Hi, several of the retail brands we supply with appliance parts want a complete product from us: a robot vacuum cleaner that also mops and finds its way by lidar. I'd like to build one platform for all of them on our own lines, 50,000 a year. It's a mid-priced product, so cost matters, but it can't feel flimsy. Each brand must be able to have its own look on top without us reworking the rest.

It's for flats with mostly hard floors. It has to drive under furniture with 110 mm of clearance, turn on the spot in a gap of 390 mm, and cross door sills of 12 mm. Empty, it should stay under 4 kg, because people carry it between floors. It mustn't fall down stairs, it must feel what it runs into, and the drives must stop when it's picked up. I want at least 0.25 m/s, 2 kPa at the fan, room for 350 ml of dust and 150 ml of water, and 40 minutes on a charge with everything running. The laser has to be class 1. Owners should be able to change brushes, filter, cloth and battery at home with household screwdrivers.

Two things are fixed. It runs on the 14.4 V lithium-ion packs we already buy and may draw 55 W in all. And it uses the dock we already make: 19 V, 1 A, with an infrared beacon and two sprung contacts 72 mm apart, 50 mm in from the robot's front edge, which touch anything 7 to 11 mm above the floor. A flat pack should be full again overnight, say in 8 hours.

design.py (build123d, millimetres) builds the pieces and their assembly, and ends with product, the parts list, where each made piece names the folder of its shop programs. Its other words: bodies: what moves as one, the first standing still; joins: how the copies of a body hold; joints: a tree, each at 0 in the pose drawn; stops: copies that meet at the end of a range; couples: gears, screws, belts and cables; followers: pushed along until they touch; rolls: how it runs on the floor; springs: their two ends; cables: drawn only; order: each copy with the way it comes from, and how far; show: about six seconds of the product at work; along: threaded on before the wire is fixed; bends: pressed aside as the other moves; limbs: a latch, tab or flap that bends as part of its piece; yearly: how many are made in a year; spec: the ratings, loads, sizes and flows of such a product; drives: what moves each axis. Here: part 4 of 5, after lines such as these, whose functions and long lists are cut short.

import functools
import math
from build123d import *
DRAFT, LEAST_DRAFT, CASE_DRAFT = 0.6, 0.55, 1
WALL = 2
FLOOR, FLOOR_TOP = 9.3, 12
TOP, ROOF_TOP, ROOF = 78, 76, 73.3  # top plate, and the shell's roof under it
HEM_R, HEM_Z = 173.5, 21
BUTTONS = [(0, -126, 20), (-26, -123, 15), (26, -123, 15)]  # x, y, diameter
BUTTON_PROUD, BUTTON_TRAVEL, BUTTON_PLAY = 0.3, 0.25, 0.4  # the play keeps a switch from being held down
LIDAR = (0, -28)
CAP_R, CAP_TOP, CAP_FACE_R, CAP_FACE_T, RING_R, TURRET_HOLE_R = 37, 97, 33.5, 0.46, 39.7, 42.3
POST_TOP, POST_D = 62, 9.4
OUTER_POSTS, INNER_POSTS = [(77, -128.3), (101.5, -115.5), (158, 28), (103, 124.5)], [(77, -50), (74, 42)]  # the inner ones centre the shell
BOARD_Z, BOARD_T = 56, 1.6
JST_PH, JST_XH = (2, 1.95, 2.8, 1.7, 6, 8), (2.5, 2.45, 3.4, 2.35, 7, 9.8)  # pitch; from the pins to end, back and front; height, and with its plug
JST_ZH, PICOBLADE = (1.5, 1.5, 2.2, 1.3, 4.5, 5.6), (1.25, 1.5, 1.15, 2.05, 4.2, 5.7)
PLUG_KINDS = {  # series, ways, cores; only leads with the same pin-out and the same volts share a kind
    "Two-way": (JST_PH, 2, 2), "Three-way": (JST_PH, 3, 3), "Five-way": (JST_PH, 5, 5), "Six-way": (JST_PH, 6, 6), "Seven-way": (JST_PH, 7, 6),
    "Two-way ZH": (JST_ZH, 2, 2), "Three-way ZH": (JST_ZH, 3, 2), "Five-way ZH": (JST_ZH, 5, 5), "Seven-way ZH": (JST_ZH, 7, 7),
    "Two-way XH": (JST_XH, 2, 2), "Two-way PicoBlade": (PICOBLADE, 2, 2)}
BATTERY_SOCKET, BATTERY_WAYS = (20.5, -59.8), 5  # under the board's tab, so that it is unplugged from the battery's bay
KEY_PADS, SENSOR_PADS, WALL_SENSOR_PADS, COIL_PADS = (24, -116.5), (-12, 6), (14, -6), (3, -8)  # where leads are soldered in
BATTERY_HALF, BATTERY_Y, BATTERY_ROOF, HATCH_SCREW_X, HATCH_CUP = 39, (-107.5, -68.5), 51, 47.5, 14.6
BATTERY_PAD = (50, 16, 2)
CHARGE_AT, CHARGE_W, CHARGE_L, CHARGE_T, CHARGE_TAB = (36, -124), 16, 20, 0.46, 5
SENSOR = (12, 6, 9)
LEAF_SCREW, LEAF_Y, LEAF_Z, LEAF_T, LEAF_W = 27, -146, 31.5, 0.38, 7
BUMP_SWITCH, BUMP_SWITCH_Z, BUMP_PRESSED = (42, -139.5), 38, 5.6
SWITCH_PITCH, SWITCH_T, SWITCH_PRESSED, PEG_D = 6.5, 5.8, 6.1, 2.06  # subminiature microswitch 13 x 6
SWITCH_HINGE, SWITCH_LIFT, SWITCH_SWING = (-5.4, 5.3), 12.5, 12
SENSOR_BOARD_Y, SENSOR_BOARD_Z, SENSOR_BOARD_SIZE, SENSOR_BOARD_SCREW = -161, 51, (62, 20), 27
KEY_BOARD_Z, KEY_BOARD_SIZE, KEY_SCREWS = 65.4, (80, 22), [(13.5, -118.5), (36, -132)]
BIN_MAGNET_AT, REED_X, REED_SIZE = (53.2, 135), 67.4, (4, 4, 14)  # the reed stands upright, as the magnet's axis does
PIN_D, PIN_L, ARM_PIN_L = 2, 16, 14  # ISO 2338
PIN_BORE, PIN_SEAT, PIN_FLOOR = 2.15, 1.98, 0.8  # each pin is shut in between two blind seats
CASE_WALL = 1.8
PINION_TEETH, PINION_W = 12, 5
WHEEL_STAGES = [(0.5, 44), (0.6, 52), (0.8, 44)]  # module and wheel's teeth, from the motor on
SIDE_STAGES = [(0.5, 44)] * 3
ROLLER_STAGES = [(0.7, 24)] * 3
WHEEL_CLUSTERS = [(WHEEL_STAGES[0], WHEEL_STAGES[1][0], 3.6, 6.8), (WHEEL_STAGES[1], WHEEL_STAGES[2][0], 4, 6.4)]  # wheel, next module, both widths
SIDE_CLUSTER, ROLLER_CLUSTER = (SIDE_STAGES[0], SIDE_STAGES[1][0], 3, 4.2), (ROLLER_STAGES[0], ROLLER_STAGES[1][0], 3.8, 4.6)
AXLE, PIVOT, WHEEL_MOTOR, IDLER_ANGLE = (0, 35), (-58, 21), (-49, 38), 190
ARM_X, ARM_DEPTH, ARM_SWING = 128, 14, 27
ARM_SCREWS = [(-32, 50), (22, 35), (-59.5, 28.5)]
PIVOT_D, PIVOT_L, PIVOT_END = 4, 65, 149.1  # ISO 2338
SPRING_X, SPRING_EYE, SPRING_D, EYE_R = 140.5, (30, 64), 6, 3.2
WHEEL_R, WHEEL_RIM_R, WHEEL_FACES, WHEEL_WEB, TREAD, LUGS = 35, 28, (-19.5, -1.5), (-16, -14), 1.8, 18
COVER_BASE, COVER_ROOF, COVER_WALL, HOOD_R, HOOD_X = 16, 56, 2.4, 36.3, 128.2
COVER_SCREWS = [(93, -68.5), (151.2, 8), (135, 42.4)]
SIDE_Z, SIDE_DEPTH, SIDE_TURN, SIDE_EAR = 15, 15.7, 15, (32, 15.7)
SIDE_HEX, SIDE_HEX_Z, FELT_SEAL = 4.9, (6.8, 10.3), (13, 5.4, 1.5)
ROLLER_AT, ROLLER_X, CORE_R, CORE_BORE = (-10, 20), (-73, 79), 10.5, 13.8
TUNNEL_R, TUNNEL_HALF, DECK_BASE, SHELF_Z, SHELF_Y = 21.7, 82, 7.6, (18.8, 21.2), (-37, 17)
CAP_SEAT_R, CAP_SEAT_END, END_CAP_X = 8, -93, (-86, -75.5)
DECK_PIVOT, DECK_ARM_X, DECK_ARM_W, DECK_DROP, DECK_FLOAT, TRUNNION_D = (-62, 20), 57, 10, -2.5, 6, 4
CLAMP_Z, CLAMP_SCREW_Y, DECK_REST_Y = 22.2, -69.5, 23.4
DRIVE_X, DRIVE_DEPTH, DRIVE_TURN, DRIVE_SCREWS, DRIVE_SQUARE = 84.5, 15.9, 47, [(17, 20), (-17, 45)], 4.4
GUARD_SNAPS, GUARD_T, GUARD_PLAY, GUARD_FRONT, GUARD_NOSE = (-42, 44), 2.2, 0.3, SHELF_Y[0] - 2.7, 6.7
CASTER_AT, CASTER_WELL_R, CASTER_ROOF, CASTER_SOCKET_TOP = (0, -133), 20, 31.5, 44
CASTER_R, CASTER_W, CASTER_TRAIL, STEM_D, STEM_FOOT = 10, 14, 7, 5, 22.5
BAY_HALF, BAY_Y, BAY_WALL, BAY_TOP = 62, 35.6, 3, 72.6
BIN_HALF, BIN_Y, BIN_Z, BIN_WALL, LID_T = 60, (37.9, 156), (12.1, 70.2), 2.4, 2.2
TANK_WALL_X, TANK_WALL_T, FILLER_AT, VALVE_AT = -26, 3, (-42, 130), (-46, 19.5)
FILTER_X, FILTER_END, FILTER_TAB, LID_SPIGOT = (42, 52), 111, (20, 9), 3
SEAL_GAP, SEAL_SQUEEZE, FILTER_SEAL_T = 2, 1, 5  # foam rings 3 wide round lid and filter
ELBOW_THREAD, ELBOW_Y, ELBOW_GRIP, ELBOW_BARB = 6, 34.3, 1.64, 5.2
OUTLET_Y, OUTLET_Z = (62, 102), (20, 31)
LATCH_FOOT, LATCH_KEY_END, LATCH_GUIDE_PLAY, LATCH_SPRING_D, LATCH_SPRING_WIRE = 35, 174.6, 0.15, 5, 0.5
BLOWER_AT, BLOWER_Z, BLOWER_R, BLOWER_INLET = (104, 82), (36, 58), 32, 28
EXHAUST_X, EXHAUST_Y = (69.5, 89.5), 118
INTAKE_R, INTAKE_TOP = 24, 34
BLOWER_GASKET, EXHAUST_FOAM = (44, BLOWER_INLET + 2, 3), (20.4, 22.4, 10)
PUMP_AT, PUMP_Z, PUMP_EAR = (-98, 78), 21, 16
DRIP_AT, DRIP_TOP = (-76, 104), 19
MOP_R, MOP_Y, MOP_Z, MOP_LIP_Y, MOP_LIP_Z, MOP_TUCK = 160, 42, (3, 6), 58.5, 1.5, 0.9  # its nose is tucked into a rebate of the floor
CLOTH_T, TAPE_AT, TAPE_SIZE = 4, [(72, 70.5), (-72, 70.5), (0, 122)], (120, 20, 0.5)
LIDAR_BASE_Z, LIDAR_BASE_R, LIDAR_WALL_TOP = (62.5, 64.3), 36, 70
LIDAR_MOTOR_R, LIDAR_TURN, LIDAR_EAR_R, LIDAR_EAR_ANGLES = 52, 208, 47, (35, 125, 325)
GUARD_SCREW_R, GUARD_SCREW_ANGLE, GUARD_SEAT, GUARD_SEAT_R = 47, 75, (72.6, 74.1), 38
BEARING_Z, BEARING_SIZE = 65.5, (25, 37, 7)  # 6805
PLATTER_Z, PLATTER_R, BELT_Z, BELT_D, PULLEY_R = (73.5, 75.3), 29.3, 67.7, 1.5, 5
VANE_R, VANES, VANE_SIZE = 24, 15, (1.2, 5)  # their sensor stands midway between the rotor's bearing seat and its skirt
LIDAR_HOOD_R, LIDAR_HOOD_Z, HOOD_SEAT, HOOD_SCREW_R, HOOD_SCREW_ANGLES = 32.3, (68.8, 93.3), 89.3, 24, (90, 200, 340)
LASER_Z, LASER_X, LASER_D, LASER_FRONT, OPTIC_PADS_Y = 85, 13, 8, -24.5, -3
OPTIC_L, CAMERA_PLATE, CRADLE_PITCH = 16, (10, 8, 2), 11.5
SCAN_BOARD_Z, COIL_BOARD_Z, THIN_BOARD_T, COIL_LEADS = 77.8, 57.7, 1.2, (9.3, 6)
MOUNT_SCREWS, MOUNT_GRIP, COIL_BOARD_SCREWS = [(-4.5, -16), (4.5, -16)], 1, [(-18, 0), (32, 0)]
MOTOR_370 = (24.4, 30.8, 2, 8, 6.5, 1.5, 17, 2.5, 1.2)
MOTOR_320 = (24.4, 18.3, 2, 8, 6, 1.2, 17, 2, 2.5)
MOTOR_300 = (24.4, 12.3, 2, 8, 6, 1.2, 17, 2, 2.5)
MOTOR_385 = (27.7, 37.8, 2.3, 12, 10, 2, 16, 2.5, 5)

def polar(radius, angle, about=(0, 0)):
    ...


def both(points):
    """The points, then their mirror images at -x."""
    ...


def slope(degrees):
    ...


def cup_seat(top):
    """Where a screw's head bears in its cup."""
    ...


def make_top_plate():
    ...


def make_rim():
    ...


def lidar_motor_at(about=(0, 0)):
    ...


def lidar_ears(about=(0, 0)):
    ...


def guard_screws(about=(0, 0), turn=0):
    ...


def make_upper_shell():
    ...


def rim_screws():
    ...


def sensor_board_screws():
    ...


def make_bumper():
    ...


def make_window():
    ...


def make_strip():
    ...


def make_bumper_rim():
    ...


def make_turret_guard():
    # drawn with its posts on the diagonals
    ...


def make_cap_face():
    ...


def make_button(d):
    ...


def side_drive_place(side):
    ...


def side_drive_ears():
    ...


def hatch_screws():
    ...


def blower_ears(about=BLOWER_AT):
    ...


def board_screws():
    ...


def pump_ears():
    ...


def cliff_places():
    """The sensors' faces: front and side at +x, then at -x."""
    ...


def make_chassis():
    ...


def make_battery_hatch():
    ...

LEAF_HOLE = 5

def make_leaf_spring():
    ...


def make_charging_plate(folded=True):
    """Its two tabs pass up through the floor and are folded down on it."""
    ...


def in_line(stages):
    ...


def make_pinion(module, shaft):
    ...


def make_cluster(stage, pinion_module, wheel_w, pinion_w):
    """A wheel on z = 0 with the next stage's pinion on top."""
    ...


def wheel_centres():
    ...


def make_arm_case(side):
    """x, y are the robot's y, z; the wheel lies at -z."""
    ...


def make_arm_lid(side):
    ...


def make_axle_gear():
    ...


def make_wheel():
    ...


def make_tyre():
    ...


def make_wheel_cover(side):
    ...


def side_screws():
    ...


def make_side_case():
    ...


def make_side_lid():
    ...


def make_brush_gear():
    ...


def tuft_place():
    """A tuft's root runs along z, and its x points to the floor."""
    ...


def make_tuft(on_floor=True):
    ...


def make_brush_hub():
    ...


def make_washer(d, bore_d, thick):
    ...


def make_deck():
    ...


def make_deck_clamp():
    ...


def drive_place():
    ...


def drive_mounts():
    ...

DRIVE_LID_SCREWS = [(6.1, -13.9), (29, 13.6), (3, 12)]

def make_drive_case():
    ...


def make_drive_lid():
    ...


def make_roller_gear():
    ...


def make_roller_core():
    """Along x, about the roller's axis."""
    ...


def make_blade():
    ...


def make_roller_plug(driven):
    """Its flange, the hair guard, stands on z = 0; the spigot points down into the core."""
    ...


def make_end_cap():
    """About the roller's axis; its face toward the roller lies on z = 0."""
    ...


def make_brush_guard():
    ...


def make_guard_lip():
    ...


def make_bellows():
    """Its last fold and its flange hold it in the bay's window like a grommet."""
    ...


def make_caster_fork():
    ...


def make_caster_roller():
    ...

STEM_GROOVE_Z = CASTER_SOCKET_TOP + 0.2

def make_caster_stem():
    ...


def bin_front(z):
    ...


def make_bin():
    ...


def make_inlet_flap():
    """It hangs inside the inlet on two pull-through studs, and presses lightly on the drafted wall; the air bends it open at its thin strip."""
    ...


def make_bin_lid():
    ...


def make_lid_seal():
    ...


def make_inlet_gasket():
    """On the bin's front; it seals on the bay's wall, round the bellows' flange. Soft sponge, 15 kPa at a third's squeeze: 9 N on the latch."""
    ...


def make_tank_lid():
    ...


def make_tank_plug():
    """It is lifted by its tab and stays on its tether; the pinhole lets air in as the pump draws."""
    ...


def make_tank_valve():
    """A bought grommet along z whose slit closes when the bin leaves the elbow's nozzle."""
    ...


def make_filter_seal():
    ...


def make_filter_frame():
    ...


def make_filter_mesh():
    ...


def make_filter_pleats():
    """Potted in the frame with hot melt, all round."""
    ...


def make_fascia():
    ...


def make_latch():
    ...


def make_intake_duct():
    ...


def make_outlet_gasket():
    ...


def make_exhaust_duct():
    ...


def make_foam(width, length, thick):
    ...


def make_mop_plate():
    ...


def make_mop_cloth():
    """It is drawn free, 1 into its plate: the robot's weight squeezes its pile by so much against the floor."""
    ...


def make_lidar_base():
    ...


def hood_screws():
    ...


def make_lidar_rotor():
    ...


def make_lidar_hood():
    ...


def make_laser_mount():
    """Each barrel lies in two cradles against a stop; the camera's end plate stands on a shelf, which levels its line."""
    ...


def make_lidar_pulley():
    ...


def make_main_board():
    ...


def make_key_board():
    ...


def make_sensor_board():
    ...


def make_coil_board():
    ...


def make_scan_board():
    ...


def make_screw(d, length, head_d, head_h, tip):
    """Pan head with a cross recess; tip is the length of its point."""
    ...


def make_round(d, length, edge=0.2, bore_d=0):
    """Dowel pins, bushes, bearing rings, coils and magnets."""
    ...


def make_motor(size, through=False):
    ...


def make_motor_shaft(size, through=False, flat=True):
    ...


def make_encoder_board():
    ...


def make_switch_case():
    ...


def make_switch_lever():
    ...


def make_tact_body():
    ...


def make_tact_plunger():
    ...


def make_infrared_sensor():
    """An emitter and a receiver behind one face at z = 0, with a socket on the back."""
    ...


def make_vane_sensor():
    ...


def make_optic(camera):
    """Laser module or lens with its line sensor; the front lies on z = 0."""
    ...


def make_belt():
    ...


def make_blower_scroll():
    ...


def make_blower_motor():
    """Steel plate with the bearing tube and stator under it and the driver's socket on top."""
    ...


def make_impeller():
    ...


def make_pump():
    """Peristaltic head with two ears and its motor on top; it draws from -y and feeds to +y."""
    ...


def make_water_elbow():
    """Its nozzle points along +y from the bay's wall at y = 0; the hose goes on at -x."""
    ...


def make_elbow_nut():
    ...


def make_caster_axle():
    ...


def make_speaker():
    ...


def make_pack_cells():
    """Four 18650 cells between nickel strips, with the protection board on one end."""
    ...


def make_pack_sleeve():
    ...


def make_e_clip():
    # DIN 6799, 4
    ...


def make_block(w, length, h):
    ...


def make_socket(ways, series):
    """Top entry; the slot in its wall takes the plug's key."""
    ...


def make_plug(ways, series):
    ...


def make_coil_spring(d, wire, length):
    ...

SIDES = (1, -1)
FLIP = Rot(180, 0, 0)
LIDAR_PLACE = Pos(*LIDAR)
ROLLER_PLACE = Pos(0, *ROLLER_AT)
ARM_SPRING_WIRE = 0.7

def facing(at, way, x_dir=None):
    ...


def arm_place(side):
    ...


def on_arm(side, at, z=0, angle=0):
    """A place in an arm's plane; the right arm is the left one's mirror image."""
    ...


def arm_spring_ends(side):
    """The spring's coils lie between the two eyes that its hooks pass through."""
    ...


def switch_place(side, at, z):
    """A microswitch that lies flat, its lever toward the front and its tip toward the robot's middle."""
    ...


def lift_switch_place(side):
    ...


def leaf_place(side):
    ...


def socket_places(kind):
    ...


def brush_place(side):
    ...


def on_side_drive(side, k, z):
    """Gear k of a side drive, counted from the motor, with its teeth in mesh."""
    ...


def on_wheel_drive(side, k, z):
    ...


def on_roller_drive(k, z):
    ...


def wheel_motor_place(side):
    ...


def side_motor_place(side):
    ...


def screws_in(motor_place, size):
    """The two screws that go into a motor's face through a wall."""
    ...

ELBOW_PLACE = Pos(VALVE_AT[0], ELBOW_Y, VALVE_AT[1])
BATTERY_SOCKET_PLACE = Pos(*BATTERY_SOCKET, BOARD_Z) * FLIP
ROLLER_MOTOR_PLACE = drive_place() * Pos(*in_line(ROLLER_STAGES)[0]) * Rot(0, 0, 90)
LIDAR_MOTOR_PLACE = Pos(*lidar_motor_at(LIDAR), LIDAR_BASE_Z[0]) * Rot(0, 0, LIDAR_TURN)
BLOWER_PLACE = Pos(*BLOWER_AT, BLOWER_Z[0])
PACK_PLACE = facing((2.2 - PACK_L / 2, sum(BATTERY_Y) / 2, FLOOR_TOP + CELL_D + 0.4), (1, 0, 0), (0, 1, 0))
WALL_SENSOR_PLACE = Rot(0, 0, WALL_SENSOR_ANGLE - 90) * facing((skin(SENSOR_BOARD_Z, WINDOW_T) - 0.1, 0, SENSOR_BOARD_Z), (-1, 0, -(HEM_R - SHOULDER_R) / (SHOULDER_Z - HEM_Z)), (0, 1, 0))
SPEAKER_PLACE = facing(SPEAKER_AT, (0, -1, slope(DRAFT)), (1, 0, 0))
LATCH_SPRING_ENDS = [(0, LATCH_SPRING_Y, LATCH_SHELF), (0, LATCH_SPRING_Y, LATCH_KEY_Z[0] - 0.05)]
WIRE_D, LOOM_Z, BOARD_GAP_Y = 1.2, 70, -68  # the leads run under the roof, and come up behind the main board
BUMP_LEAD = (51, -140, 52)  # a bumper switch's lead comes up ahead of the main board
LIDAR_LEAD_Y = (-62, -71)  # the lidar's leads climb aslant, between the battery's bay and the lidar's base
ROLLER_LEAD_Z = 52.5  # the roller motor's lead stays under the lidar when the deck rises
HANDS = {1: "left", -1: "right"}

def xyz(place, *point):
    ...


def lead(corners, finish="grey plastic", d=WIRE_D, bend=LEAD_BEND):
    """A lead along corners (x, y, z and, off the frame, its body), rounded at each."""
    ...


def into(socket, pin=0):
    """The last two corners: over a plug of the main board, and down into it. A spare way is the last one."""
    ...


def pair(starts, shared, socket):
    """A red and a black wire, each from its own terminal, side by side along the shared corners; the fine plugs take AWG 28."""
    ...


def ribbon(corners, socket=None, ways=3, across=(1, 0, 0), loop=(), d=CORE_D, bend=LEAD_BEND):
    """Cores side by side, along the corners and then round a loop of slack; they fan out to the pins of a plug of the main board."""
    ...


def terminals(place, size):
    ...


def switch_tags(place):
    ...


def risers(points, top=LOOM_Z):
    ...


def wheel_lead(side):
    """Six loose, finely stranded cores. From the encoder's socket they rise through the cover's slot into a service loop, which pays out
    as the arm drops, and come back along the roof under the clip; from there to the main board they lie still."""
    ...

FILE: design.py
def side_leads(side):
    """The leads that each side has."""
    hand, leads = HANDS[side], wheel_lead(side)
    leads += pair(risers(switch_tags(lift_switch_place(side))), [], f"{hand} lift")
    tags, (x, y, z) = switch_tags(switch_place(side, BUMP_SWITCH, BUMP_SWITCH_Z)), BUMP_LEAD
    leads += pair(risers(tags, BUMP_SWITCH_Z + SWITCH_T + 2), [(side * x, y, z), (side * x, y, LOOM_Z)], f"{hand} bumper")
    leads += pair([[tag] for tag in terminals(side_motor_place(side), MOTOR_320)], [(side * 95, -95, 52.4), (side * 95, -95, LOOM_Z)], f"{hand} brush")
    front, beside = cliff_places()[:2]
    (x, y, z), up = xyz(front, 3.5, 0, SENSOR[2] - 1.5), (side * 57, -140)
    leads += ribbon([(side * x, y, z), (*up, z), (*up, LOOM_Z)], f"{hand} front cliff", across=(-side * 0.6, 0.8, 0))
    x, y, z = xyz(beside, 0, 0, SENSOR[2])
    leads += ribbon([(side * x, y, z), *[(side * x, y, LOOM_Z) for x, y in ((x, y), (135, 26), (94, 24), (94, -60))]], f"{hand} side cliff", across=(side * 0.7, 0.7, 0))
    x, y = side * CHARGE_AT[0], CHARGE_AT[1] + CHARGE_L / 2 - 2.5
    over, plug = into("dock", side / 2)
    lane = over[0]
    leads.append(lead([(x, y, FLOOR_TOP + CHARGE_T), (x, y, 54.4), (lane, -90, 54.4), (lane, BOARD_GAP_Y, 54.4), (lane, BOARD_GAP_Y, over[2]), over, plug],
                      "red plastic" if side > 0 else "black plastic"))
    return leads


def body_leads():
    x, y = BATTERY_SOCKET
    loop = [(-72, 46.8), (y - 8.1, 43.5), (y - 8.1, 16.5), (y, 16.5), (y, BOARD_Z - JST_XH[-1])]  # long enough for the pack to come out first
    leads = [lead([(x + JST_XH[0] * pin, *at) for at in loop], f"{colour} plastic")
             for pin, colour in zip(range(-2, 3), ("red", "red", "white", "black", "black"))]
    leads += pair([[(x, y, z, "deck"), (x - 5, y, ROLLER_LEAD_Z, "deck")] for x, y, z in terminals(ROLLER_MOTOR_PLACE, MOTOR_385)],
                  [(30, 2, ROLLER_LEAD_Z, "deck"), (30, -14, 53.5), (41, -45, 53.5), (41, BOARD_GAP_Y + 0.7, 53.5), (41, BOARD_GAP_Y + 0.7, LOOM_Z)], "roller")
    leads += pair(risers([(PUMP_AT[0] + x, PUMP_AT[1], PUMP_Z + 37) for x in (-7, 7)]), [(-92, 30, LOOM_Z), (-93, -62, LOOM_Z), (-58, -72, LOOM_Z)], "pump")
    tags = [xyz(SPEAKER_PLACE, x, 8.5, 3.1) for x in (-2, 2)]
    leads += pair([[(x, y, z), (x, y - 6, z), (x, y - 6, LOOM_Z)] for x, y, z in tags], [(-82, 30, LOOM_Z), (-90, -64, LOOM_Z)], "speaker")
    reed_top = FLOOR_TOP + REED_SIZE[2]
    leads += pair([[(REED_X + x, BIN_MAGNET_AT[1], z) for z in (reed_top, reed_top + 4.5)] for x in (-0.7, 0.7)], [(REED_X - 0.4, 110, reed_top + 4.5), (REED_X - 0.4, 110, LOOM_Z), (REED_X - 0.4, 25, LOOM_Z), (REED_X + 3, -60, LOOM_Z)], "bin")
    leads += ribbon([*risers([(BLOWER_AT[0], BLOWER_AT[1] - 13, BLOWER_Z[1] + 7)])[0], (86, 30, LOOM_Z), (60, -55, LOOM_Z)], "blower", d=WIRE_D)
    # the three leads that come from the shell lie in loops, some 200 long: they are plugged in with the shell held 120 above its place
    leads += ribbon(risers([(*KEY_PADS, KEY_BOARD_Z + BOARD_T)])[0], "keys", loop=[(x, y, LOOM_Z) for x, y in ((KEY_PADS[0], -106), (76, -106), (76, -92), (-20, -92))])
    x, y = COIL_PADS[0], LIDAR[1] + COIL_PADS[1]
    loop = [(x, -40, 50), (64, -40, 50), (64, -51, 50), (-3, -51, 50), (-3, LIDAR_LEAD_Y[0], 50), (-3, LIDAR_LEAD_Y[1], LOOM_Z)]
    leads += ribbon([(x, y, COIL_BOARD_Z), (x, y, 53.5)], "lidar", loop=loop)
    loop = [(x, y, 47) for x, y in ((-46, -41), (-84, -41), (-84, -32), (-14, -32), (-14, LIDAR_LEAD_Y[0]))]
    leads += pair([[tag] for tag in terminals(LIDAR_MOTOR_PLACE, MOTOR_300)], [*loop, (-14, LIDAR_LEAD_Y[1], LOOM_Z)], "lidar motor")
    back = SENSOR_BOARD_Y + BOARD_T
    x, z = SENSOR_PADS[0], SENSOR_BOARD_Z + SENSOR_PADS[1]
    leads += ribbon([(x, back, z, "bumper"), (x, back + 7, z, "bumper"), (-48, -149, 53), (-65, -135, 60), (-66, -126, LOOM_Z)], "sensors")
    x, z = WALL_SENSOR_PADS[0], SENSOR_BOARD_Z + WALL_SENSOR_PADS[1]
    corners = [xyz(WALL_SENSOR_PLACE, 0, 0, SENSOR[2]), xyz(WALL_SENSOR_PLACE, 0, 0, SENSOR[2] + 6), *[(*polar(165.5, -angle), SENSOR_BOARD_Z) for angle in (24, 36, 48, 60)],
               (x + 26, back + 8, z + 2), (x, back + 8, z), (x, back, z)]
    return leads + ribbon([(*corner, "bumper") for corner in corners], across=(0, 0, 1))


def lidar_leads():
    y, top = LIDAR[1], SCAN_BOARD_Z + THIN_BOARD_T
    leads = [lead([(side * COIL_LEADS[0], y, z) for z in (LIDAR_BASE_Z[1], COIL_BOARD_Z + THIN_BOARD_T)], "copper", 0.4) for side in SIDES]
    leads += [lead([(side * COIL_LEADS[1], y, z, "lidar rotor") for z in (PLATTER_Z[0], SCAN_BOARD_Z)], "copper", 0.4) for side in SIDES]
    for x, start, finish in ((-LASER_X - 1, OPTIC_L, "red plastic"), (1 - LASER_X, OPTIC_L, "black plastic"), (LASER_X, OPTIC_L + CAMERA_PLATE[2], "grey plastic")):
        leads.append(lead([(x, y + LASER_FRONT + start, LASER_Z, "lidar rotor"), (x, y + OPTIC_PADS_Y, LASER_Z, "lidar rotor"), (x, y + OPTIC_PADS_Y, top, "lidar rotor")], finish, 0.6))
    return leads


def hoses():
    (x, y), z, elbow_y = PUMP_AT, PUMP_Z + 5, ELBOW_Y - ELBOW_BARB
    return [lead([(VALVE_AT[0] - 9, elbow_y, VALVE_AT[1]), (x + 8, elbow_y, VALVE_AT[1]), (x - 6, y - 30, z), (x - 6, y - 18, z)], "clear", 3.6),
            lead([(x + 6, y + 18, z), (x + 6, y + 43, z), (x + 4, y + 43, z + 28), (*DRIP_AT, z + 28), (*DRIP_AT, DRIP_TOP)], "clear", 3.6)]


# ================================================================ words for the product
WHITE, BLACK, GREY, IVORY, ROSE = "white plastic", "black plastic", "#4a4d52 plastic", "#ece6d4 plastic", "#d9a992"
UP, DOWN, LEFT, RIGHT, FRONT, REAR = [0, 0, 1], [0, 0, -1], [1, 0, 0], [-1, 0, 0], [0, -1, 0], [0, 1, 0]
PLUGS = {kind: len(socket_places(kind)) for kind in PLUG_KINDS}
PLUG_NAMES = {JST_PH: ("JST B{}B-PH-K header, 2 A", "JST PHR-{} plug, 2 A", 0.05), JST_XH: ("JST B{}B-XH-A header, 3 A", "JST XHP-{} plug, 3 A", 0.1),  # and grams a way
              JST_ZH: ("JST B{}B-ZR header, 1 A", "JST ZHR-{} plug, 1 A", 0.03), PICOBLADE: ("Molex 53047-0{}10 header, 1 A", "Molex 51021-0{}00 plug, 1 A", 0.03)}


def run(name, count, nth=1):
    """The nth run of so many copies."""
    return [f"{name}-{count * (nth - 1) + k + 1}" for k in range(count)]


def one(*names):
    return [f"{name}-1" for name in names]


def made(name, material, finish, **words):
    return {name: {"folder": name.lower().replace(" ", "_"), "material": material, "finish": finish, **words}}


def bought(name, sold_as, material=None, finish=None, grams=None, **words):
    known = {"material": material, "finish": finish, "grams": grams}
    return {name: {"bought": sold_as, **{key: value for key, value in known.items() if value}, **words}}


def motor(name, size, sold_as, grams):
    threads = [{"male": False, "d": size[7], "pitch": {2: 0.4, 2.5: 0.45}[size[7]], "from": [x, 0, 0], "to": [x, 0, -3]} for x in (-size[6] / 2, size[6] / 2)]
    return bought(name, sold_as, "mild steel S235", "zinc steel", grams, threads=threads) | bought(f"{name} shaft", sold_as, "steel C45", "steel")


def connector(kind):
    series, ways, cores = PLUG_KINDS[kind]
    header, plug, grams = PLUG_NAMES[series]
    return bought(f"{kind} socket", header.format(ways), "PA6", IVORY, grams * ways) | bought(f"{kind} plug", plug.format(ways), "PA6", WHITE, grams * ways)


def put(copies, way=None, travel=30, **words):
    return {"put": [copies] if isinstance(copies, str) else copies, **({"from": list(way), "travel": travel} if way else {}), **words}


def hinge(body, on, at, axis, **words):
    return {"name": body, "type": "hinge", "on": on, "moves": body, "at": list(at), "axis": list(axis), **words}


def slide(body, on, at, axis, travel, **words):
    return {"name": body, "type": "slide", "on": on, "moves": body, "at": list(at), "axis": axis, "range": [0, travel], **words}


def stops(joint, *ends):
    return [{"joint": joint, "at": at, "between": [a, b]} for at, a, b in ends]


def train(name, on, axis, places, stages, gears):
    """Three spur stages; places and gears run from the motor's pinion to the output."""
    bodies = [f"{name} rotor", f"{name} first gear", f"{name} second gear", name]
    return {"bodies": dict(zip(bodies, gears)),
            "joints": [hinge(body, on, xyz(place, 0, 0, 0), axis) for body, place in zip(bodies, places)][::-1],
            "couples": [{"follows": bodies[k], "drive": bodies[k + 1], "ratio": -stages[k][1] / PINION_TEETH, "between": [gears[k][0], gears[k + 1][0]]} for k in (2, 1, 0)]}


def switch(body, place, lever, pressed_by):
    return {"bodies": {body: [lever]},
            "joints": [hinge(body, "frame", xyz(place, *SWITCH_HINGE, SWITCH_T / 2), -Plane(place).z_dir, range=[0, SWITCH_SWING])],
            "followers": [{"joint": body, "between": [lever, pressed_by], "toward": -1}]}


def wheel_module(side):
    hand, n = HANDS[side], 1 + (side < 0)
    arm, outward, inward = f"{hand} arm", [side, 0, 0], [-side, 0, 0]
    case, lid, cover = (f"{hand.title()} {name}-1" for name in ("arm", "arm lid", "wheel cover"))
    can, shaft, encoder, magnet, pinion, first, second, axle, wheel, tyre, wheel_screw, bush, pivot, spring, lift, lever = (f"{name}-{n}" for name in (
        "Wheel motor", "Wheel motor shaft", "Encoder board", "Encoder magnet", "Wheel pinion", "First wheel gear", "Second wheel gear", "Axle gear",
        "Wheel", "Tyre", "Wheel screw", "Axle bush", "Pivot pin", "Arm spring", "Lift switch", "Lift switch lever"))
    pins, motor_screw, lid_screws = run("Arm gear pin", 2, n), run("Wheel motor screw", 2, n), run("Arm screw", 3, n)
    ends = arm_spring_ends(side)
    return [{"bodies": {arm: [case, lid, bush, can, encoder, *pins, *motor_screw, *lid_screws]},
             "joins": [[copy, case, "press"] for copy in (bush, *pins)] + [[pinion, shaft, "press"], [tyre, wheel, "overmould"], [pivot, cover, "press"], [lift, cover, "press"]],
             "joints": [hinge(arm, "frame", (side * ARM_X, *PIVOT), RIGHT, range=[0, ARM_SWING], lifted=True)],
             "stops": stops(arm, (0, case, cover), (ARM_SWING, case, cover)),
             "springs": [{"copy": spring, "from": [arm, list(ends[0])], "to": ["frame", list(ends[1])]}],
             "drives": [{"joint": f"{hand} wheel", "by": [can, shaft], "rated": 0.11, "peak": 0.5, "speed": 85 * 6}],
             "order": [{"group": f"{hand} wheel", "steps": [put(wheel), put(tyre, inward)]},
                       {"group": arm, "steps": [
                           put(case), put([bush, *pins], outward), put([can, shaft, encoder, magnet], inward), put(motor_screw, outward), put(pinion, outward),
                           put(axle, outward, 40), put(first, outward), put(second, outward), put(lid, outward), put(lid_screws, outward),
                           put(f"@{hand} wheel", inward), put(wheel_screw, inward)]},
                       {"group": f"{hand} wheel module", "steps": [put(cover), put(f"@{arm}", DOWN, 70), put(pivot, outward, 65), put([lift, lever], UP), put(spring, UP)]}]},
            train(f"{hand} wheel", arm, LEFT, [on_wheel_drive(side, k, 8) for k in range(4)], WHEEL_STAGES,
                  [[pinion, shaft, magnet], [first], [second], [axle, wheel, tyre, wheel_screw]]),
            switch(f"{hand} lift lever", lift_switch_place(side), lever, case)]

def brush_module(side):
    hand, n = HANDS[side], 1 + (side < 0)
    case, lid, bush, felt, can, shaft, pinion, first, second, gear, hub, hub_screw = (f"{name}-{n}" for name in (
        "Side case", "Side lid", "Side bush", "Felt seal", "Side motor", "Side motor shaft", "Side pinion", "First side gear", "Second side gear", "Brush gear", "Brush hub", "Brush screw"))
    pins, tufts = run("Side gear pin", 2, n), run("Bristle tuft", 3, n)
    return [{"joins": [[copy, case, "press"] for copy in (bush, *pins)] + [[pinion, shaft, "press"], [felt, case, "glue"]] + [[hub, tuft, "overmould"] for tuft in tufts],
             "drives": [{"joint": f"{hand} brush", "by": [can, shaft], "rated": 0.035, "peak": 0.15, "speed": 140 * 6}],
             "order": [{"group": f"{hand} brush", "steps": [put(tufts), put(hub, UP)]},
                       {"group": f"{hand} brush motor", "steps": [put(lid), put([can, shaft], UP), put(run("Side motor screw", 2, n), DOWN), put(pinion, DOWN)]},
                       {"group": f"{hand} brush drive", "steps": [
                           put(case), put([bush, *pins], UP), put(gear, UP), put(second, UP), put(first, UP), put(f"@{hand} brush motor", UP),
                           put(run("Side lid screw", 3, n), UP), put(felt, DOWN)]}]},
            train(f"{hand} brush", "frame", UP, [on_side_drive(side, k, 8) for k in range(4)], SIDE_STAGES, [[pinion, shaft], [first], [second], [gear, hub, hub_screw, *tufts]]),
            switch(f"{hand} bumper lever", switch_place(side, BUMP_SWITCH, BUMP_SWITCH_Z), f"Bumper switch lever-{n}", "Bumper-1")]


def key(k):
    body, button = ("power key", "right key", "left key")[k], ("Power button-1", "Side button-1", "Side button-2")[k]
    plunger, tact = f"Tact plunger-{k + 1}", f"Tact switch-{k + 1}"
    at, inner = (*BUTTONS[k][:2], ROOF), f"{body} plunger"
    return {"bodies": {body: [button], inner: [plunger]}, "joins": [[tact, "Key board-1", "solder"]],
            "joints": [slide(body, "frame", at, DOWN, BUTTON_TRAVEL, range=[-BUTTON_PLAY, BUTTON_TRAVEL], holds_by=[button, plunger]), slide(inner, "frame", at, DOWN, BUTTON_TRAVEL)],
            "followers": [{"joint": inner, "between": [plunger, button], "toward": -1}],
            "stops": stops(body, (-BUTTON_PLAY, button, "Top plate-1")) + stops(inner, (0, plunger, tact), (BUTTON_TRAVEL, plunger, tact))}


def gathered(word):
    return [entry for module in MODULES for entry in module.get(word, [])]


ROLLER = [*run("Roller blade", 2), *run("Bristle row", 2)]
MODULES = [*wheel_module(1), *wheel_module(-1), *brush_module(1), *brush_module(-1), *map(key, range(3)),
           train("roller", "deck", LEFT, [on_roller_drive(k, 8) for k in range(4)], ROLLER_STAGES,
                 [one("Roller pinion", "Roller motor shaft"), one("First roller gear"), one("Second roller gear"),
                  one("Roller gear", "Roller core", "Drive plug", "Idle plug", "Roller bearing inner") + ROLLER])]
MOTOR_370_NAME = "brushed DC motor RK-370, 12 V, 6000 rpm, D-cut shaft, with 8-pole Hall encoder"
PACK_NAME = "Li-ion pack 4S1P of 18650 cells, 14.4 V 3200 mAh, with protection board and thermistor"
BLOWER_NAME = "brushless fan motor with scroll, impeller and driver, 14.4 V 30 W, 2.5 kPa"
SWITCH_NAME = "lever microswitch 13 x 6 with solder tags, 3 A"
TACT_NAME = "SMD tactile switch 6 x 6 x 5, 1.6 N"
INFRARED_NAME = "reflective infrared sensor 940 nm: emitter with its resistor for 3.3 V 20 mA, phototransistor with open collector"
FILTER_NAME = "pleated filter E11 with nylon pre-mesh"

if __name__ == "__main__":
    screw, small_screw = make_screw(2.9, 9.5, 5.5, 2.4, 2.3), make_screw(2.2, 6.5, 4.2, 1.83, 1.76)
    m2_screw, m25_screw = make_screw(2, 4, 4, 1.6, 0.25), make_screw(2.5, 5, 5, 2.1, 0.3)
    pin, bush = make_round(PIN_D, PIN_L), make_round(10, 6, 0.3, 6)
    spring_length = math.dist(*arm_spring_ends(1))
    sockets = {kind: make_socket(ways, series) for kind, (series, ways, cores) in PLUG_KINDS.items()}
    plugs = {kind: make_plug(ways, series) for kind, (series, ways, cores) in PLUG_KINDS.items()}
    assembly = Compound(children=[
        make_chassis(),  # Chassis-1
        make_upper_shell(),  # Upper shell-1
        make_rim(),  # Grey rim-1
        make_top_plate(),  # Top plate-1
        LIDAR_PLACE * Rot(0, 0, 45) * make_turret_guard(),  # Turret guard-1
        Pos(*LIDAR, CAP_TOP - CAP_FACE_T) * make_cap_face(),  # Cap face-1
        *[Pos(*at, GUARD_SEAT[1]) * small_screw for at in guard_screws(LIDAR)],  # Turret screw
        *[Pos(*at, z) * FLIP * screw for posts, z in ((OUTER_POSTS, POST_TOP - WALL), (INNER_POSTS, cup_seat(POST_TOP))) for at in both(posts)],  # Shell screw
        Pos(*BUTTONS[0][:2]) * make_button(BUTTONS[0][2]),  # Power button-1
        *[Pos(x, y) * make_button(d) for x, y, d in BUTTONS[1:]],  # Side button
        Pos(0, 0, KEY_BOARD_Z) * make_key_board(),  # Key board-1
        *[Pos(x, y, KEY_BOARD_Z + BOARD_T) * make_tact_body() for x, y, d in BUTTONS],  # Tact switch
        *[Pos(x, y, KEY_BOARD_Z + BOARD_T) * make_tact_plunger() for x, y, d in BUTTONS],  # Tact plunger
        *[Pos(*at, KEY_BOARD_Z) * FLIP * small_screw for at in both(KEY_SCREWS)],  # Key board screw
        Pos(0, 0, BOARD_Z) * make_main_board(),  # Main board-1
        *[Pos(*at, BOARD_Z + BOARD_T) * screw for at in board_screws()],  # Main board screw
        *[place * sockets["Two-way"] for place in socket_places("Two-way")],  # Two-way socket
        *[place * sockets["Three-way"] for place in socket_places("Three-way")],  # Three-way socket
        *[place * sockets["Five-way"] for place in socket_places("Five-way")],  # Five-way socket
        *[place * sockets["Six-way"] for place in socket_places("Six-way")],  # Six-way socket
        *[place * sockets["Seven-way"] for place in socket_places("Seven-way")],  # Seven-way socket
        *[place * sockets["Two-way ZH"] for place in socket_places("Two-way ZH")],  # Two-way ZH socket
        *[place * sockets["Three-way ZH"] for place in socket_places("Three-way ZH")],  # Three-way ZH socket
        *[place * sockets["Five-way ZH"] for place in socket_places("Five-way ZH")],  # Five-way ZH socket
        *[place * sockets["Seven-way ZH"] for place in socket_places("Seven-way ZH")],  # Seven-way ZH socket
        *[place * sockets["Two-way XH"] for place in socket_places("Two-way XH")],  # Two-way XH socket
        *[place * sockets["Two-way PicoBlade"] for place in socket_places("Two-way PicoBlade")],  # Two-way PicoBlade socket
        *[place * plugs["Two-way"] for place in socket_places("Two-way")],  # Two-way plug
        *[place * plugs["Three-way"] for place in socket_places("Three-way")],  # Three-way plug
        *[place * plugs["Five-way"] for place in socket_places("Five-way")],  # Five-way plug
        *[place * plugs["Six-way"] for place in socket_places("Six-way")],  # Six-way plug
        *[place * plugs["Seven-way"] for place in socket_places("Seven-way")],  # Seven-way plug
        *[place * plugs["Two-way ZH"] for place in socket_places("Two-way ZH")],  # Two-way ZH plug
        *[place * plugs["Three-way ZH"] for place in socket_places("Three-way ZH")],  # Three-way ZH plug
        *[place * plugs["Five-way ZH"] for place in socket_places("Five-way ZH")],  # Five-way ZH plug
        *[place * plugs["Seven-way ZH"] for place in socket_places("Seven-way ZH")],  # Seven-way ZH plug
        *[place * plugs["Two-way XH"] for place in socket_places("Two-way XH")],  # Two-way XH plug
        *[place * plugs["Two-way PicoBlade"] for place in socket_places("Two-way PicoBlade")],  # Two-way PicoBlade plug
        BATTERY_SOCKET_PLACE * make_socket(BATTERY_WAYS, JST_XH),  # Battery socket-1
        BATTERY_SOCKET_PLACE * make_plug(BATTERY_WAYS, JST_XH),  # Battery plug-1

        make_bumper(),  # Bumper-1
        make_window(),  # Window-1
        make_strip(),  # Bumper strip-1
        make_bumper_rim(),  # Bumper rim-1
        *[Pos(*at, HEM_Z - 1.6) * FLIP * small_screw for at in rim_screws()],  # Rim screw
        facing((0, SENSOR_BOARD_Y + BOARD_T, SENSOR_BOARD_Z), (0, -1, 0), (1, 0, 0)) * make_sensor_board(),  # Sensor board-1
        *[facing((x, SENSOR_BOARD_Y + BOARD_T, z), (0, 1, 0)) * small_screw for x, z in sensor_board_screws()],  # Sensor board screw
        WALL_SENSOR_PLACE * make_infrared_sensor(),  # Wall sensor-1
        *[leaf_place(side) * make_leaf_spring() for side in SIDES],  # Leaf spring
        *[leaf_place(side) * Pos(LEAF_HOLE, 0, LEAF_T) * small_screw for side in SIDES],  # Leaf screw
        *[switch_place(side, BUMP_SWITCH, BUMP_SWITCH_Z) * make_switch_case() for side in SIDES],  # Bumper switch
        *[switch_place(side, BUMP_SWITCH, BUMP_SWITCH_Z) * make_switch_lever() for side in SIDES],  # Bumper switch lever
        *[place * make_infrared_sensor() for place in cliff_places()],  # Cliff sensor
        *[Pos(*at, FLOOR - CHARGE_T) * Rot(0, 0, 90) * make_charging_plate() for at in both([CHARGE_AT])],  # Charging plate
        SPEAKER_PLACE * make_speaker(),  # Speaker-1

        PACK_PLACE * make_pack_sleeve(),  # Battery sleeve-1
        PACK_PLACE * make_pack_cells(),  # Battery cells-1
        Pos(0, sum(BATTERY_Y) / 2, BATTERY_ROOF - BATTERY_PAD[2]) * make_foam(*BATTERY_PAD),  # Battery pad-1
        make_battery_hatch(),  # Battery hatch-1
        *[Pos(*at, HATCH_CUP - WALL) * FLIP * screw for at in hatch_screws()],  # Hatch screw

        Pos(*CASTER_AT) * make_caster_fork(),  # Caster fork-1
        Pos(*CASTER_AT) * make_caster_stem(),  # Caster stem-1
        Pos(*CASTER_AT, STEM_GROOVE_Z) * make_e_clip(),  # Caster clip-1
        facing((0, CASTER_AT[1] + CASTER_TRAIL, CASTER_R), (1, 0, 0)) * make_caster_roller(),  # Caster roller-1
        facing((-10, CASTER_AT[1] + CASTER_TRAIL, CASTER_R), (1, 0, 0)) * make_caster_axle(),  # Caster axle-1

        make_wheel_cover(1),  # Left wheel cover-1
        make_wheel_cover(-1),  # Right wheel cover-1
        *[Pos(*at, cup_seat(COVER_BASE)) * FLIP * screw for at in both(COVER_SCREWS)],  # Cover screw
        *[on_arm(side, PIVOT, PIVOT_END - PIVOT_L - ARM_X) * make_round(PIVOT_D, PIVOT_L, 0.4) for side in SIDES],  # Pivot pin
        arm_place(1) * make_arm_case(1),  # Left arm-1
        arm_place(-1) * make_arm_case(-1),  # Right arm-1
        arm_place(1) * make_arm_lid(1),  # Left arm lid-1
        arm_place(-1) * make_arm_lid(-1),  # Right arm lid-1
        *[on_arm(side, at, ARM_DEPTH + CASE_WALL) * small_screw for side in SIDES for at in ARM_SCREWS],  # Arm screw
        *[on_arm(side, at, PIN_FLOOR) * make_round(PIN_D, ARM_PIN_L) for side in SIDES for at in wheel_centres()[1:3]],  # Arm gear pin
        *[on_arm(side, AXLE, -5.2) * make_round(12, 8, 0.3, 8) for side in SIDES],  # Axle bush
        *[wheel_motor_place(side) * make_motor(MOTOR_370, True) for side in SIDES],  # Wheel motor
        *[on_wheel_drive(side, 0, 0) * make_motor_shaft(MOTOR_370, True) for side in SIDES],  # Wheel motor shaft
        *[wheel_motor_place(side) * make_encoder_board() for side in SIDES],  # Encoder board
        *[wheel_motor_place(side) * Pos(0, 0, -MOTOR_370[1] - 5.8) * make_round(13, 2.6, 0.2, 2) for side in SIDES],  # Encoder magnet
        *[place * m25_screw for side in SIDES for place in screws_in(wheel_motor_place(side), MOTOR_370)],  # Wheel motor screw
        *[on_wheel_drive(side, 0, 2.2) * make_pinion(0.5, 2) for side in SIDES],  # Wheel pinion
        *[on_wheel_drive(side, 1, 2.8) * make_cluster(*WHEEL_CLUSTERS[0]) for side in SIDES],  # First wheel gear
        *[on_wheel_drive(side, 2, 13.2) * FLIP * make_cluster(*WHEEL_CLUSTERS[1]) for side in SIDES],  # Second wheel gear
        *[on_wheel_drive(side, 3, 0) * make_axle_gear() for side in SIDES],  # Axle gear
        *[on_wheel_drive(side, 3, 0) * make_wheel() for side in SIDES],  # Wheel
        *[on_wheel_drive(side, 3, 0) * make_tyre() for side in SIDES],  # Tyre
        *[on_wheel_drive(side, 3, WHEEL_WEB[0]) * FLIP * screw for side in SIDES],  # Wheel screw
        *[facing(a, Vector(b) - Vector(a)) * make_coil_spring(SPRING_D, ARM_SPRING_WIRE, spring_length) for a, b in map(arm_spring_ends, SIDES)],  # Arm spring
        *[lift_switch_place(side) * make_switch_case() for side in SIDES],  # Lift switch
        *[lift_switch_place(side) * make_switch_lever() for side in SIDES],  # Lift switch lever

        *[side_drive_place(side) * make_side_case() for side in SIDES],  # Side case
        *[side_drive_place(side) * make_side_lid() for side in SIDES],  # Side lid
        *[side_drive_place(side) * Pos(*at, SIDE_DEPTH + CASE_WALL) * small_screw for side in SIDES for at in side_screws()],  # Side lid screw
        *[Pos(*at, cup_seat(SIDE_Z)) * FLIP * screw for at in side_drive_ears()],  # Side case screw
        *[side_drive_place(side) * Pos(*at, PIN_FLOOR) * pin for side in SIDES for at in in_line(SIDE_STAGES)[1:3]],  # Side gear pin
        *[side_drive_place(side) * Pos(0, 0, -2) * bush for side in SIDES],  # Side bush
        *[side_drive_place(side) * Pos(0, 0, -4.5) * make_washer(*FELT_SEAL) for side in SIDES],  # Felt seal
        *[side_motor_place(side) * make_motor(MOTOR_320) for side in SIDES],  # Side motor
        *[on_side_drive(side, 0, SIDE_DEPTH + CASE_WALL) * FLIP * make_motor_shaft(MOTOR_320) for side in SIDES],  # Side motor shaft
        *[place * m2_screw for side in SIDES for place in screws_in(side_motor_place(side), MOTOR_320)],  # Side motor screw
        *[on_side_drive(side, 0, 10.4) * make_pinion(0.5, 2) for side in SIDES],  # Side pinion
        *[on_side_drive(side, 1, 14.9) * FLIP * make_cluster(*SIDE_CLUSTER) for side in SIDES],  # First side gear
        *[on_side_drive(side, 2, 11.2) * FLIP * make_cluster(*SIDE_CLUSTER) for side in SIDES],  # Second side gear
        *[on_side_drive(side, 3, 0) * make_brush_gear() for side in SIDES],  # Brush gear
        *[brush_place(side) * make_brush_hub() for side in SIDES],  # Brush hub
        *[brush_place(side) * Rot(0, 0, 120 * k) * tuft_place() * make_tuft() for side in SIDES for k in range(3)],  # Bristle tuft
        *[brush_place(side) * Pos(0, 0, SIDE_HEX_Z[0] - 1.5) * FLIP * small_screw for side in SIDES],  # Brush screw

        make_deck(),  # Deck-1
        *[Pos(*at, CLAMP_Z) * make_deck_clamp() for at in both([(DECK_ARM_X, CLAMP_SCREW_Y)])],  # Deck clamp
        *[Pos(*at, CLAMP_Z + WALL) * screw for at in both([(DECK_ARM_X, CLAMP_SCREW_Y)])],  # Clamp screw
        drive_place() * make_drive_case(),  # Drive case-1
        drive_place() * make_drive_lid(),  # Drive lid-1
        *[drive_place() * Pos(*at, CASE_WALL) * screw for at in drive_mounts()],  # Drive case screw
        *[drive_place() * Pos(*at, DRIVE_DEPTH + CASE_WALL) * small_screw for at in DRIVE_LID_SCREWS],  # Drive lid screw
        *[drive_place() * Pos(*at, PIN_FLOOR) * pin for at in in_line(ROLLER_STAGES)[1:3]],  # Drive gear pin
        drive_place() * Pos(0, 0, -1.5) * bush,  # Drive bush-1
        ROLLER_MOTOR_PLACE * make_motor(MOTOR_385),  # Roller motor-1
        on_roller_drive(0, 0) * make_motor_shaft(MOTOR_385),  # Roller motor shaft-1
        *[place * m25_screw for place in screws_in(ROLLER_MOTOR_PLACE, MOTOR_385)],  # Roller motor screw
        on_roller_drive(0, 2.3) * make_pinion(0.7, 2.3),  # Roller pinion-1
        on_roller_drive(1, 2.6) * make_cluster(*ROLLER_CLUSTER),  # First roller gear-1
        on_roller_drive(2, 6.9) * make_cluster(*ROLLER_CLUSTER),  # Second roller gear-1
        on_roller_drive(3, 0) * make_roller_gear(),  # Roller gear-1
        ROLLER_PLACE * make_roller_core(),  # Roller core-1
        *[ROLLER_PLACE * Rot(angle, 0, 0) * make_blade() for angle in (0, 180)],  # Roller blade
        *[ROLLER_PLACE * Rot(angle, 0, 0) * make_blade() for angle in (90, 270)],  # Bristle row
        facing((ROLLER_X[1], *ROLLER_AT), (1, 0, 0), (0, 1, 0)) * make_roller_plug(True),  # Drive plug-1
        facing((ROLLER_X[0], *ROLLER_AT), (-1, 0, 0), (0, 0, 1)) * make_roller_plug(False),  # Idle plug-1
        facing((END_CAP_X[1], *ROLLER_AT), (1, 0, 0), (0, 1, 0)) * make_end_cap(),  # End cap-1
        facing((END_CAP_X[1] - 5.5, *ROLLER_AT), (1, 0, 0)) * make_round(11, 5, 0.3, 7.1),  # Roller bearing outer-1
        facing((END_CAP_X[1] - 5.5, *ROLLER_AT), (1, 0, 0)) * make_round(6.9, 5, 0.05, 5),  # Roller bearing inner-1
        make_brush_guard(),  # Brush guard-1
        Pos(3, ROLLER_AT[0] + 18.5, DECK_BASE - GUARD_T) * make_guard_lip(),  # Guard lip-1
        make_bellows(),  # Bellows-1

        make_bin(),  # Bin-1
        make_bin_lid(),  # Bin lid-1
        Pos(0, 0, BIN_Z[1] - LID_SPIGOT) * make_lid_seal(),  # Lid seal-1
        facing((0, bin_front(0), 0), (0, -1, -slope(LEAST_DRAFT)), (1, 0, 0)) * make_inlet_gasket(),  # Inlet gasket-1
        make_inlet_flap(),  # Inlet flap-1
        make_tank_lid(),  # Tank lid-1
        Pos(*FILLER_AT, BIN_Z[1]) * make_tank_plug(),  # Tank plug-1
        facing((VALVE_AT[0], bin_front(VALVE_AT[1]) - 0.7, VALVE_AT[1]), (0, 1, 0)) * make_tank_valve(),  # Tank valve-1
        make_filter_frame(),  # Filter frame-1
        facing(((sum(FILTER_X) - FILTER_SEAL_T) / 2, 0, 0), (1, 0, 0), (0, 1, 0)) * make_filter_seal(),  # Filter seal-1
        make_filter_mesh(),  # Filter mesh-1
        make_filter_pleats(),  # Filter pleats-1
        Pos(*BIN_MAGNET_AT, BIN_Z[0] + BIN_WALL) * make_round(6, 3),  # Bin magnet-1
        Pos(REED_X, BIN_MAGNET_AT[1], FLOOR_TOP) * make_block(*REED_SIZE),  # Bin sensor-1
        make_fascia(),  # Bin fascia-1
        make_latch(),  # Bin latch-1
        Pos(LATCH_SPRING_ENDS[0]) * make_coil_spring(LATCH_SPRING_D, LATCH_SPRING_WIRE, math.dist(*LATCH_SPRING_ENDS)),  # Latch spring-1
        make_intake_duct(),  # Intake duct-1
        facing((BAY_HALF + 0.15, BLOWER_AT[1], sum(OUTLET_Z) / 2 + 0.6), (-1, 0, slope(LEAST_DRAFT)), (0, 1, 0)) * make_outlet_gasket(),  # Outlet gasket-1
        Pos(*BLOWER_AT, INTAKE_TOP) * make_washer(*BLOWER_GASKET),  # Blower gasket-1
        BLOWER_PLACE * make_blower_scroll(),  # Blower scroll-1
        BLOWER_PLACE * make_blower_motor(),  # Blower motor-1
        BLOWER_PLACE * make_impeller(),  # Impeller-1
        *[Pos(*at, BLOWER_Z[0] + WALL) * screw for at in blower_ears()],  # Blower screw
        make_exhaust_duct(),  # Exhaust duct-1
        facing((sum(EXHAUST_X) / 2, EXHAUST_Y + 12, sum(BLOWER_Z) / 2), (0, 1, 0), (1, 0, 0)) * make_foam(*EXHAUST_FOAM),  # Exhaust foam-1
        Pos(*PUMP_AT, PUMP_Z) * make_pump(),  # Pump-1
        *[Pos(*at, PUMP_Z + WALL) * screw for at in pump_ears()],  # Pump screw
        ELBOW_PLACE * make_water_elbow(),  # Water elbow-1
        ELBOW_PLACE * make_elbow_nut(),  # Elbow nut-1
        make_mop_plate(),  # Mop plate-1
        *[Pos(*at, MOP_Z[0] + TAPE_SIZE[2]) * make_block(*TAPE_SIZE) for at in TAPE_AT],  # Hook tape
        *[Pos(*at, MOP_Z[0]) * make_block(*TAPE_SIZE) for at in TAPE_AT],  # Loop tape
        make_mop_cloth(),  # Mop cloth-1

        LIDAR_PLACE * make_lidar_base(),  # Lidar base-1
        *[Pos(*at, LIDAR_BASE_Z[0]) * FLIP * screw for at in lidar_ears(LIDAR)],  # Lidar screw
        Pos(*LIDAR, BEARING_Z) * make_round(28.8, BEARING_SIZE[2], 0.05, BEARING_SIZE[0]),  # Lidar bearing inner-1
        Pos(*LIDAR, BEARING_Z) * make_round(BEARING_SIZE[1], BEARING_SIZE[2], 0.3, 29),  # Lidar bearing outer-1
        Pos(*LIDAR, LIDAR_BASE_Z[1]) * make_round(21.25, 7, 0.3, 16),  # Sending coil-1
        Pos(*LIDAR, BEARING_Z) * make_round(15, 8, 0.3, 9.15),  # Receiving coil-1
        Pos(*LIDAR, COIL_BOARD_Z) * make_coil_board(),  # Coil board-1
        LIDAR_PLACE * Pos(VANE_R, 0, COIL_BOARD_Z + THIN_BOARD_T) * make_vane_sensor(),  # Vane sensor-1
        *[LIDAR_PLACE * Pos(*at, COIL_BOARD_Z) * FLIP * small_screw for at in COIL_BOARD_SCREWS],  # Coil board screw

        LIDAR_MOTOR_PLACE * make_motor(MOTOR_300),  # Lidar motor-1
        LIDAR_MOTOR_PLACE * make_motor_shaft(MOTOR_300, flat=False),  # Lidar motor shaft-1
        *[place * m2_screw for place in screws_in(LIDAR_MOTOR_PLACE, MOTOR_300)],  # Lidar motor screw
        Pos(*lidar_motor_at(LIDAR)) * make_lidar_pulley(),  # Lidar pulley-1
        Pos(*LIDAR, BELT_Z) * Rot(0, 0, LIDAR_TURN) * make_belt(),  # Lidar belt-1
        LIDAR_PLACE * make_lidar_rotor(),  # Lidar rotor-1
        Pos(*LIDAR, SCAN_BOARD_Z) * make_scan_board(),  # Scan board-1
        LIDAR_PLACE * make_laser_mount(),  # Laser mount-1
        *[LIDAR_PLACE * Pos(*at, SCAN_BOARD_Z + THIN_BOARD_T + MOUNT_GRIP) * small_screw for at in MOUNT_SCREWS],  # Mount screw
        LIDAR_PLACE * facing((-LASER_X, LASER_FRONT, LASER_Z), (0, -1, 0), (1, 0, 0)) * make_optic(False),  # Laser-1
        LIDAR_PLACE * facing((LASER_X, LASER_FRONT, LASER_Z), (0, -1, 0), (1, 0, 0)) * make_optic(True),  # Line camera-1
        LIDAR_PLACE * make_lidar_hood(),  # Lidar hood-1
        *[LIDAR_PLACE * Pos(*at, HOOD_SEAT + 1.5) * small_screw for at in hood_screws()],  # Hood screw
    ])

product = {
    "name": "Lidar robot vacuum and mop",
    "yearly": 50000,
    "pieces": {
        **made("Chassis", "ABS", "#e4e5e7 plastic"), **made("Upper shell", "PC-ABS", WHITE), **made("Top plate", "PC-ABS", WHITE), **made("Grey rim", "ABS", "#9b9ca0 paint"),
        **made("Turret guard", "PC-ABS", f"{ROSE} paint"), **made("Cap face", "aluminium 5052-H32", "#e6c3b1 anodised aluminium"),
        **made("Power button", "PC", f"{ROSE} paint"), **made("Side button", "PC", f"{ROSE} paint"),
        **made("Bumper", "PC-ABS", WHITE), **made("Window", "PC", "#2b2c2f plastic"), **made("Bumper strip", "rubber EPDM", "black rubber"), **made("Bumper rim", "PC-ABS", WHITE),
        **made("Leaf spring", "stainless spring steel 301", "stainless steel", flexible=True), **made("Charging plate", "brass C260", "nickel", set=True),
        **made("Battery hatch", "ABS", "#e4e5e7 plastic"), **made("Battery pad", "foam", "black foam"),
        **made("Caster fork", "acetal (POM)", BLACK), **made("Caster roller", "PA6", WHITE), **made("Caster stem", "cold-heading steel C10C", "zinc steel"),
        **made("Left wheel cover", "ABS", GREY), **made("Right wheel cover", "ABS", GREY),
        **made("Left arm", "PA6-GF30", BLACK), **made("Right arm", "PA6-GF30", BLACK), **made("Left arm lid", "PA6-GF30", BLACK), **made("Right arm lid", "PA6-GF30", BLACK),
        **made("Wheel pinion", "acetal (POM)", WHITE), **made("First wheel gear", "PA6", IVORY), **made("Second wheel gear", "acetal (POM)", WHITE), **made("Axle gear", "PA6", IVORY),
        **made("Wheel", "ABS", GREY), **made("Tyre", "TPE", "black rubber"), **made("Arm spring", "spring steel", "steel"),
        **made("Side case", "ABS", BLACK), **made("Side lid", "acetal (POM)", BLACK), **made("Felt seal", "felt", "grey felt"), **made("Brush hub", "PP", BLACK),
        **made("Side pinion", "acetal (POM)", WHITE, folder="wheel_pinion"), **made("First side gear", "PA6", IVORY), **made("Second side gear", "acetal (POM)", WHITE), **made("Brush gear", "PA6", IVORY),
        **made("Deck", "ABS", GREY), **made("Deck clamp", "ABS", BLACK), **made("Drive case", "PA6-GF30", BLACK), **made("Drive lid", "acetal (POM)", BLACK),
        **made("Roller pinion", "acetal (POM)", WHITE), **made("First roller gear", "PA6", IVORY), **made("Second roller gear", "acetal (POM)", WHITE), **made("Roller gear", "PA6", IVORY),
        **made("Roller core", "ABS", GREY), **made("Roller blade", "rubber EPDM", "grey rubber"), **made("Drive plug", "ABS", GREY), **made("Idle plug", "ABS", GREY), **made("End cap", "ABS", GREY),
        **made("Brush guard", "ABS", GREY), **made("Guard lip", "rubber EPDM", "black rubber"), **made("Bellows", "silicone", "grey rubber"),
        **made("Bin", "ABS", "clear"), **made("Bin lid", "ABS", "clear"), **made("Tank lid", "ABS", "clear"), **made("Bin fascia", "ABS", WHITE),
        **made("Bin latch", "acetal (POM)", "#9b9ca0 plastic"), **made("Latch spring", "stainless steel 304", "stainless steel"),
        **made("Tank plug", "silicone", "grey rubber"), **made("Inlet flap", "silicone", "grey rubber"), **made("Filter frame", "ABS", GREY),
        **made("Lid seal", "foam", "black foam"), **made("Filter seal", "foam", "black foam"), **made("Inlet gasket", "foam", "black foam"),
        **made("Intake duct", "ABS", BLACK), **made("Outlet gasket", "foam", "black foam"), **made("Blower gasket", "foam", "black foam"),
        **made("Exhaust duct", "rubber EPDM", "black rubber"), **made("Exhaust foam", "foam", "grey foam"),
        **made("Mop plate", "ABS", "#9b9ca0 plastic"), **made("Mop cloth", "fabric", "#d8dade fabric"),
        **made("Lidar base", "PC-ABS", BLACK), **made("Lidar rotor", "PC-ABS", BLACK), **made("Lidar hood", "PC-ABS", BLACK), **made("Laser mount", "PC-ABS", BLACK),
        **made("Lidar pulley", "acetal (POM)", WHITE),
        **{name: piece for board in ("Main", "Key", "Sensor", "Coil", "Scan") for name, piece in made(f"{board} board", "FR4", "green").items()},

        **{f"{name} screw": {"bought": "TAPPING 2.9x9.5"} for name in ("Shell", "Main board", "Hatch", "Cover", "Wheel", "Side case", "Clamp", "Drive case", "Blower", "Pump", "Lidar")},
        **{f"{name} screw": {"bought": "TAPPING 2.2x6.5"} for name in ("Turret", "Key board", "Rim", "Sensor board", "Leaf", "Arm", "Side lid", "Brush", "Drive lid", "Coil board", "Mount", "Hood")},
        # the motors' screws have a locking patch on the thread
        **{f"{name} motor screw": {"bought": f"ISO7045 {size}"} for name, size in (("Wheel", "M2.5x5"), ("Roller", "M2.5x5"), ("Side", "M2x4"), ("Lidar", "M2x4"))},
        **{f"{name} gear pin": {"bought": f"ISO2338 {PIN_D}x{length}"} for name, length in (("Arm", ARM_PIN_L), ("Side", PIN_L), ("Drive", PIN_L))},
        **bought("Pivot pin", f"ISO2338 {PIVOT_D}x{PIVOT_L}"), **bought("Caster axle", "axle pin 3 x 20 with one knurled end", "stainless steel 304", "stainless steel"), **bought("Caster clip", "DIN6799 4"), **bought("Bin magnet", "MAGNET 6x3"),
        **bought("Roller bearing outer", "BEARING 685"), **bought("Roller bearing inner", "BEARING 685"),
        **bought("Lidar bearing outer", "BEARING 6805"), **bought("Lidar bearing inner", "BEARING 6805"),
        **bought("Axle bush", "sintered bronze bush 8 x 12 x 8", "sintered bronze", "bronze"),
        **bought("Side bush", "sintered bronze bush 6 x 10 x 6", "sintered bronze", "bronze"), **bought("Drive bush", "sintered bronze bush 6 x 10 x 6", "sintered bronze", "bronze"),
        **motor("Wheel motor", MOTOR_370, MOTOR_370_NAME, 51),
        **bought("Encoder board", MOTOR_370_NAME, "FR4", "green", 2), **bought("Encoder magnet", MOTOR_370_NAME, "ferrite", BLACK, 1.5),
        **motor("Side motor", MOTOR_320, "brushed DC motor RF-320, 12 V, 8000 rpm, D-cut shaft", 28),
        **motor("Roller motor", MOTOR_385, "brushed DC motor RS-385, 12 V, 9500 rpm, D-cut shaft", 75),
        **motor("Lidar motor", MOTOR_300, "brushed DC motor RF-300, 6 V, 5000 rpm", 21.6),
        **bought("Blower scroll", BLOWER_NAME, "PC-ABS", BLACK, 30), **bought("Blower motor", BLOWER_NAME, "mild steel S235", "zinc steel", 60), **bought("Impeller", BLOWER_NAME, "PA6-GF30", IVORY, 35),
        **bought("Pump", "peristaltic micro pump 5 V 0.6 W, 3 ml/min", "PP", WHITE, 40), **bought("Tank valve", "self-closing slit valve for a 7 mm hole", "silicone", "grey rubber", 0.2),
        **bought("Water elbow", "bulkhead hose elbow 3 mm, M6x0.75", "acetal (POM)", WHITE, 0.6, threads=[{"male": True, "d": ELBOW_THREAD, "pitch": 0.75, "from": [0, -1.5, 0], "to": [0, 2.4, 0]}]),
        **bought("Elbow nut", "panel nut M6x0.75, 8 across flats", "brass C360", "nickel", 0.5, threads=[{"male": False, "d": ELBOW_THREAD, "pitch": 0.75, "from": [0, 0, 0], "to": [0, 2.2, 0]}]),
        **bought("Battery sleeve", PACK_NAME, "PVC", "#2f62b3 plastic", 6), **bought("Battery cells", PACK_NAME, "mild steel S235", "#5aa469 plastic", 202),
        **bought("Bumper switch", SWITCH_NAME, "PA6", BLACK, 0.7), **bought("Bumper switch lever", SWITCH_NAME, "stainless steel 304", "stainless steel", 0.1),
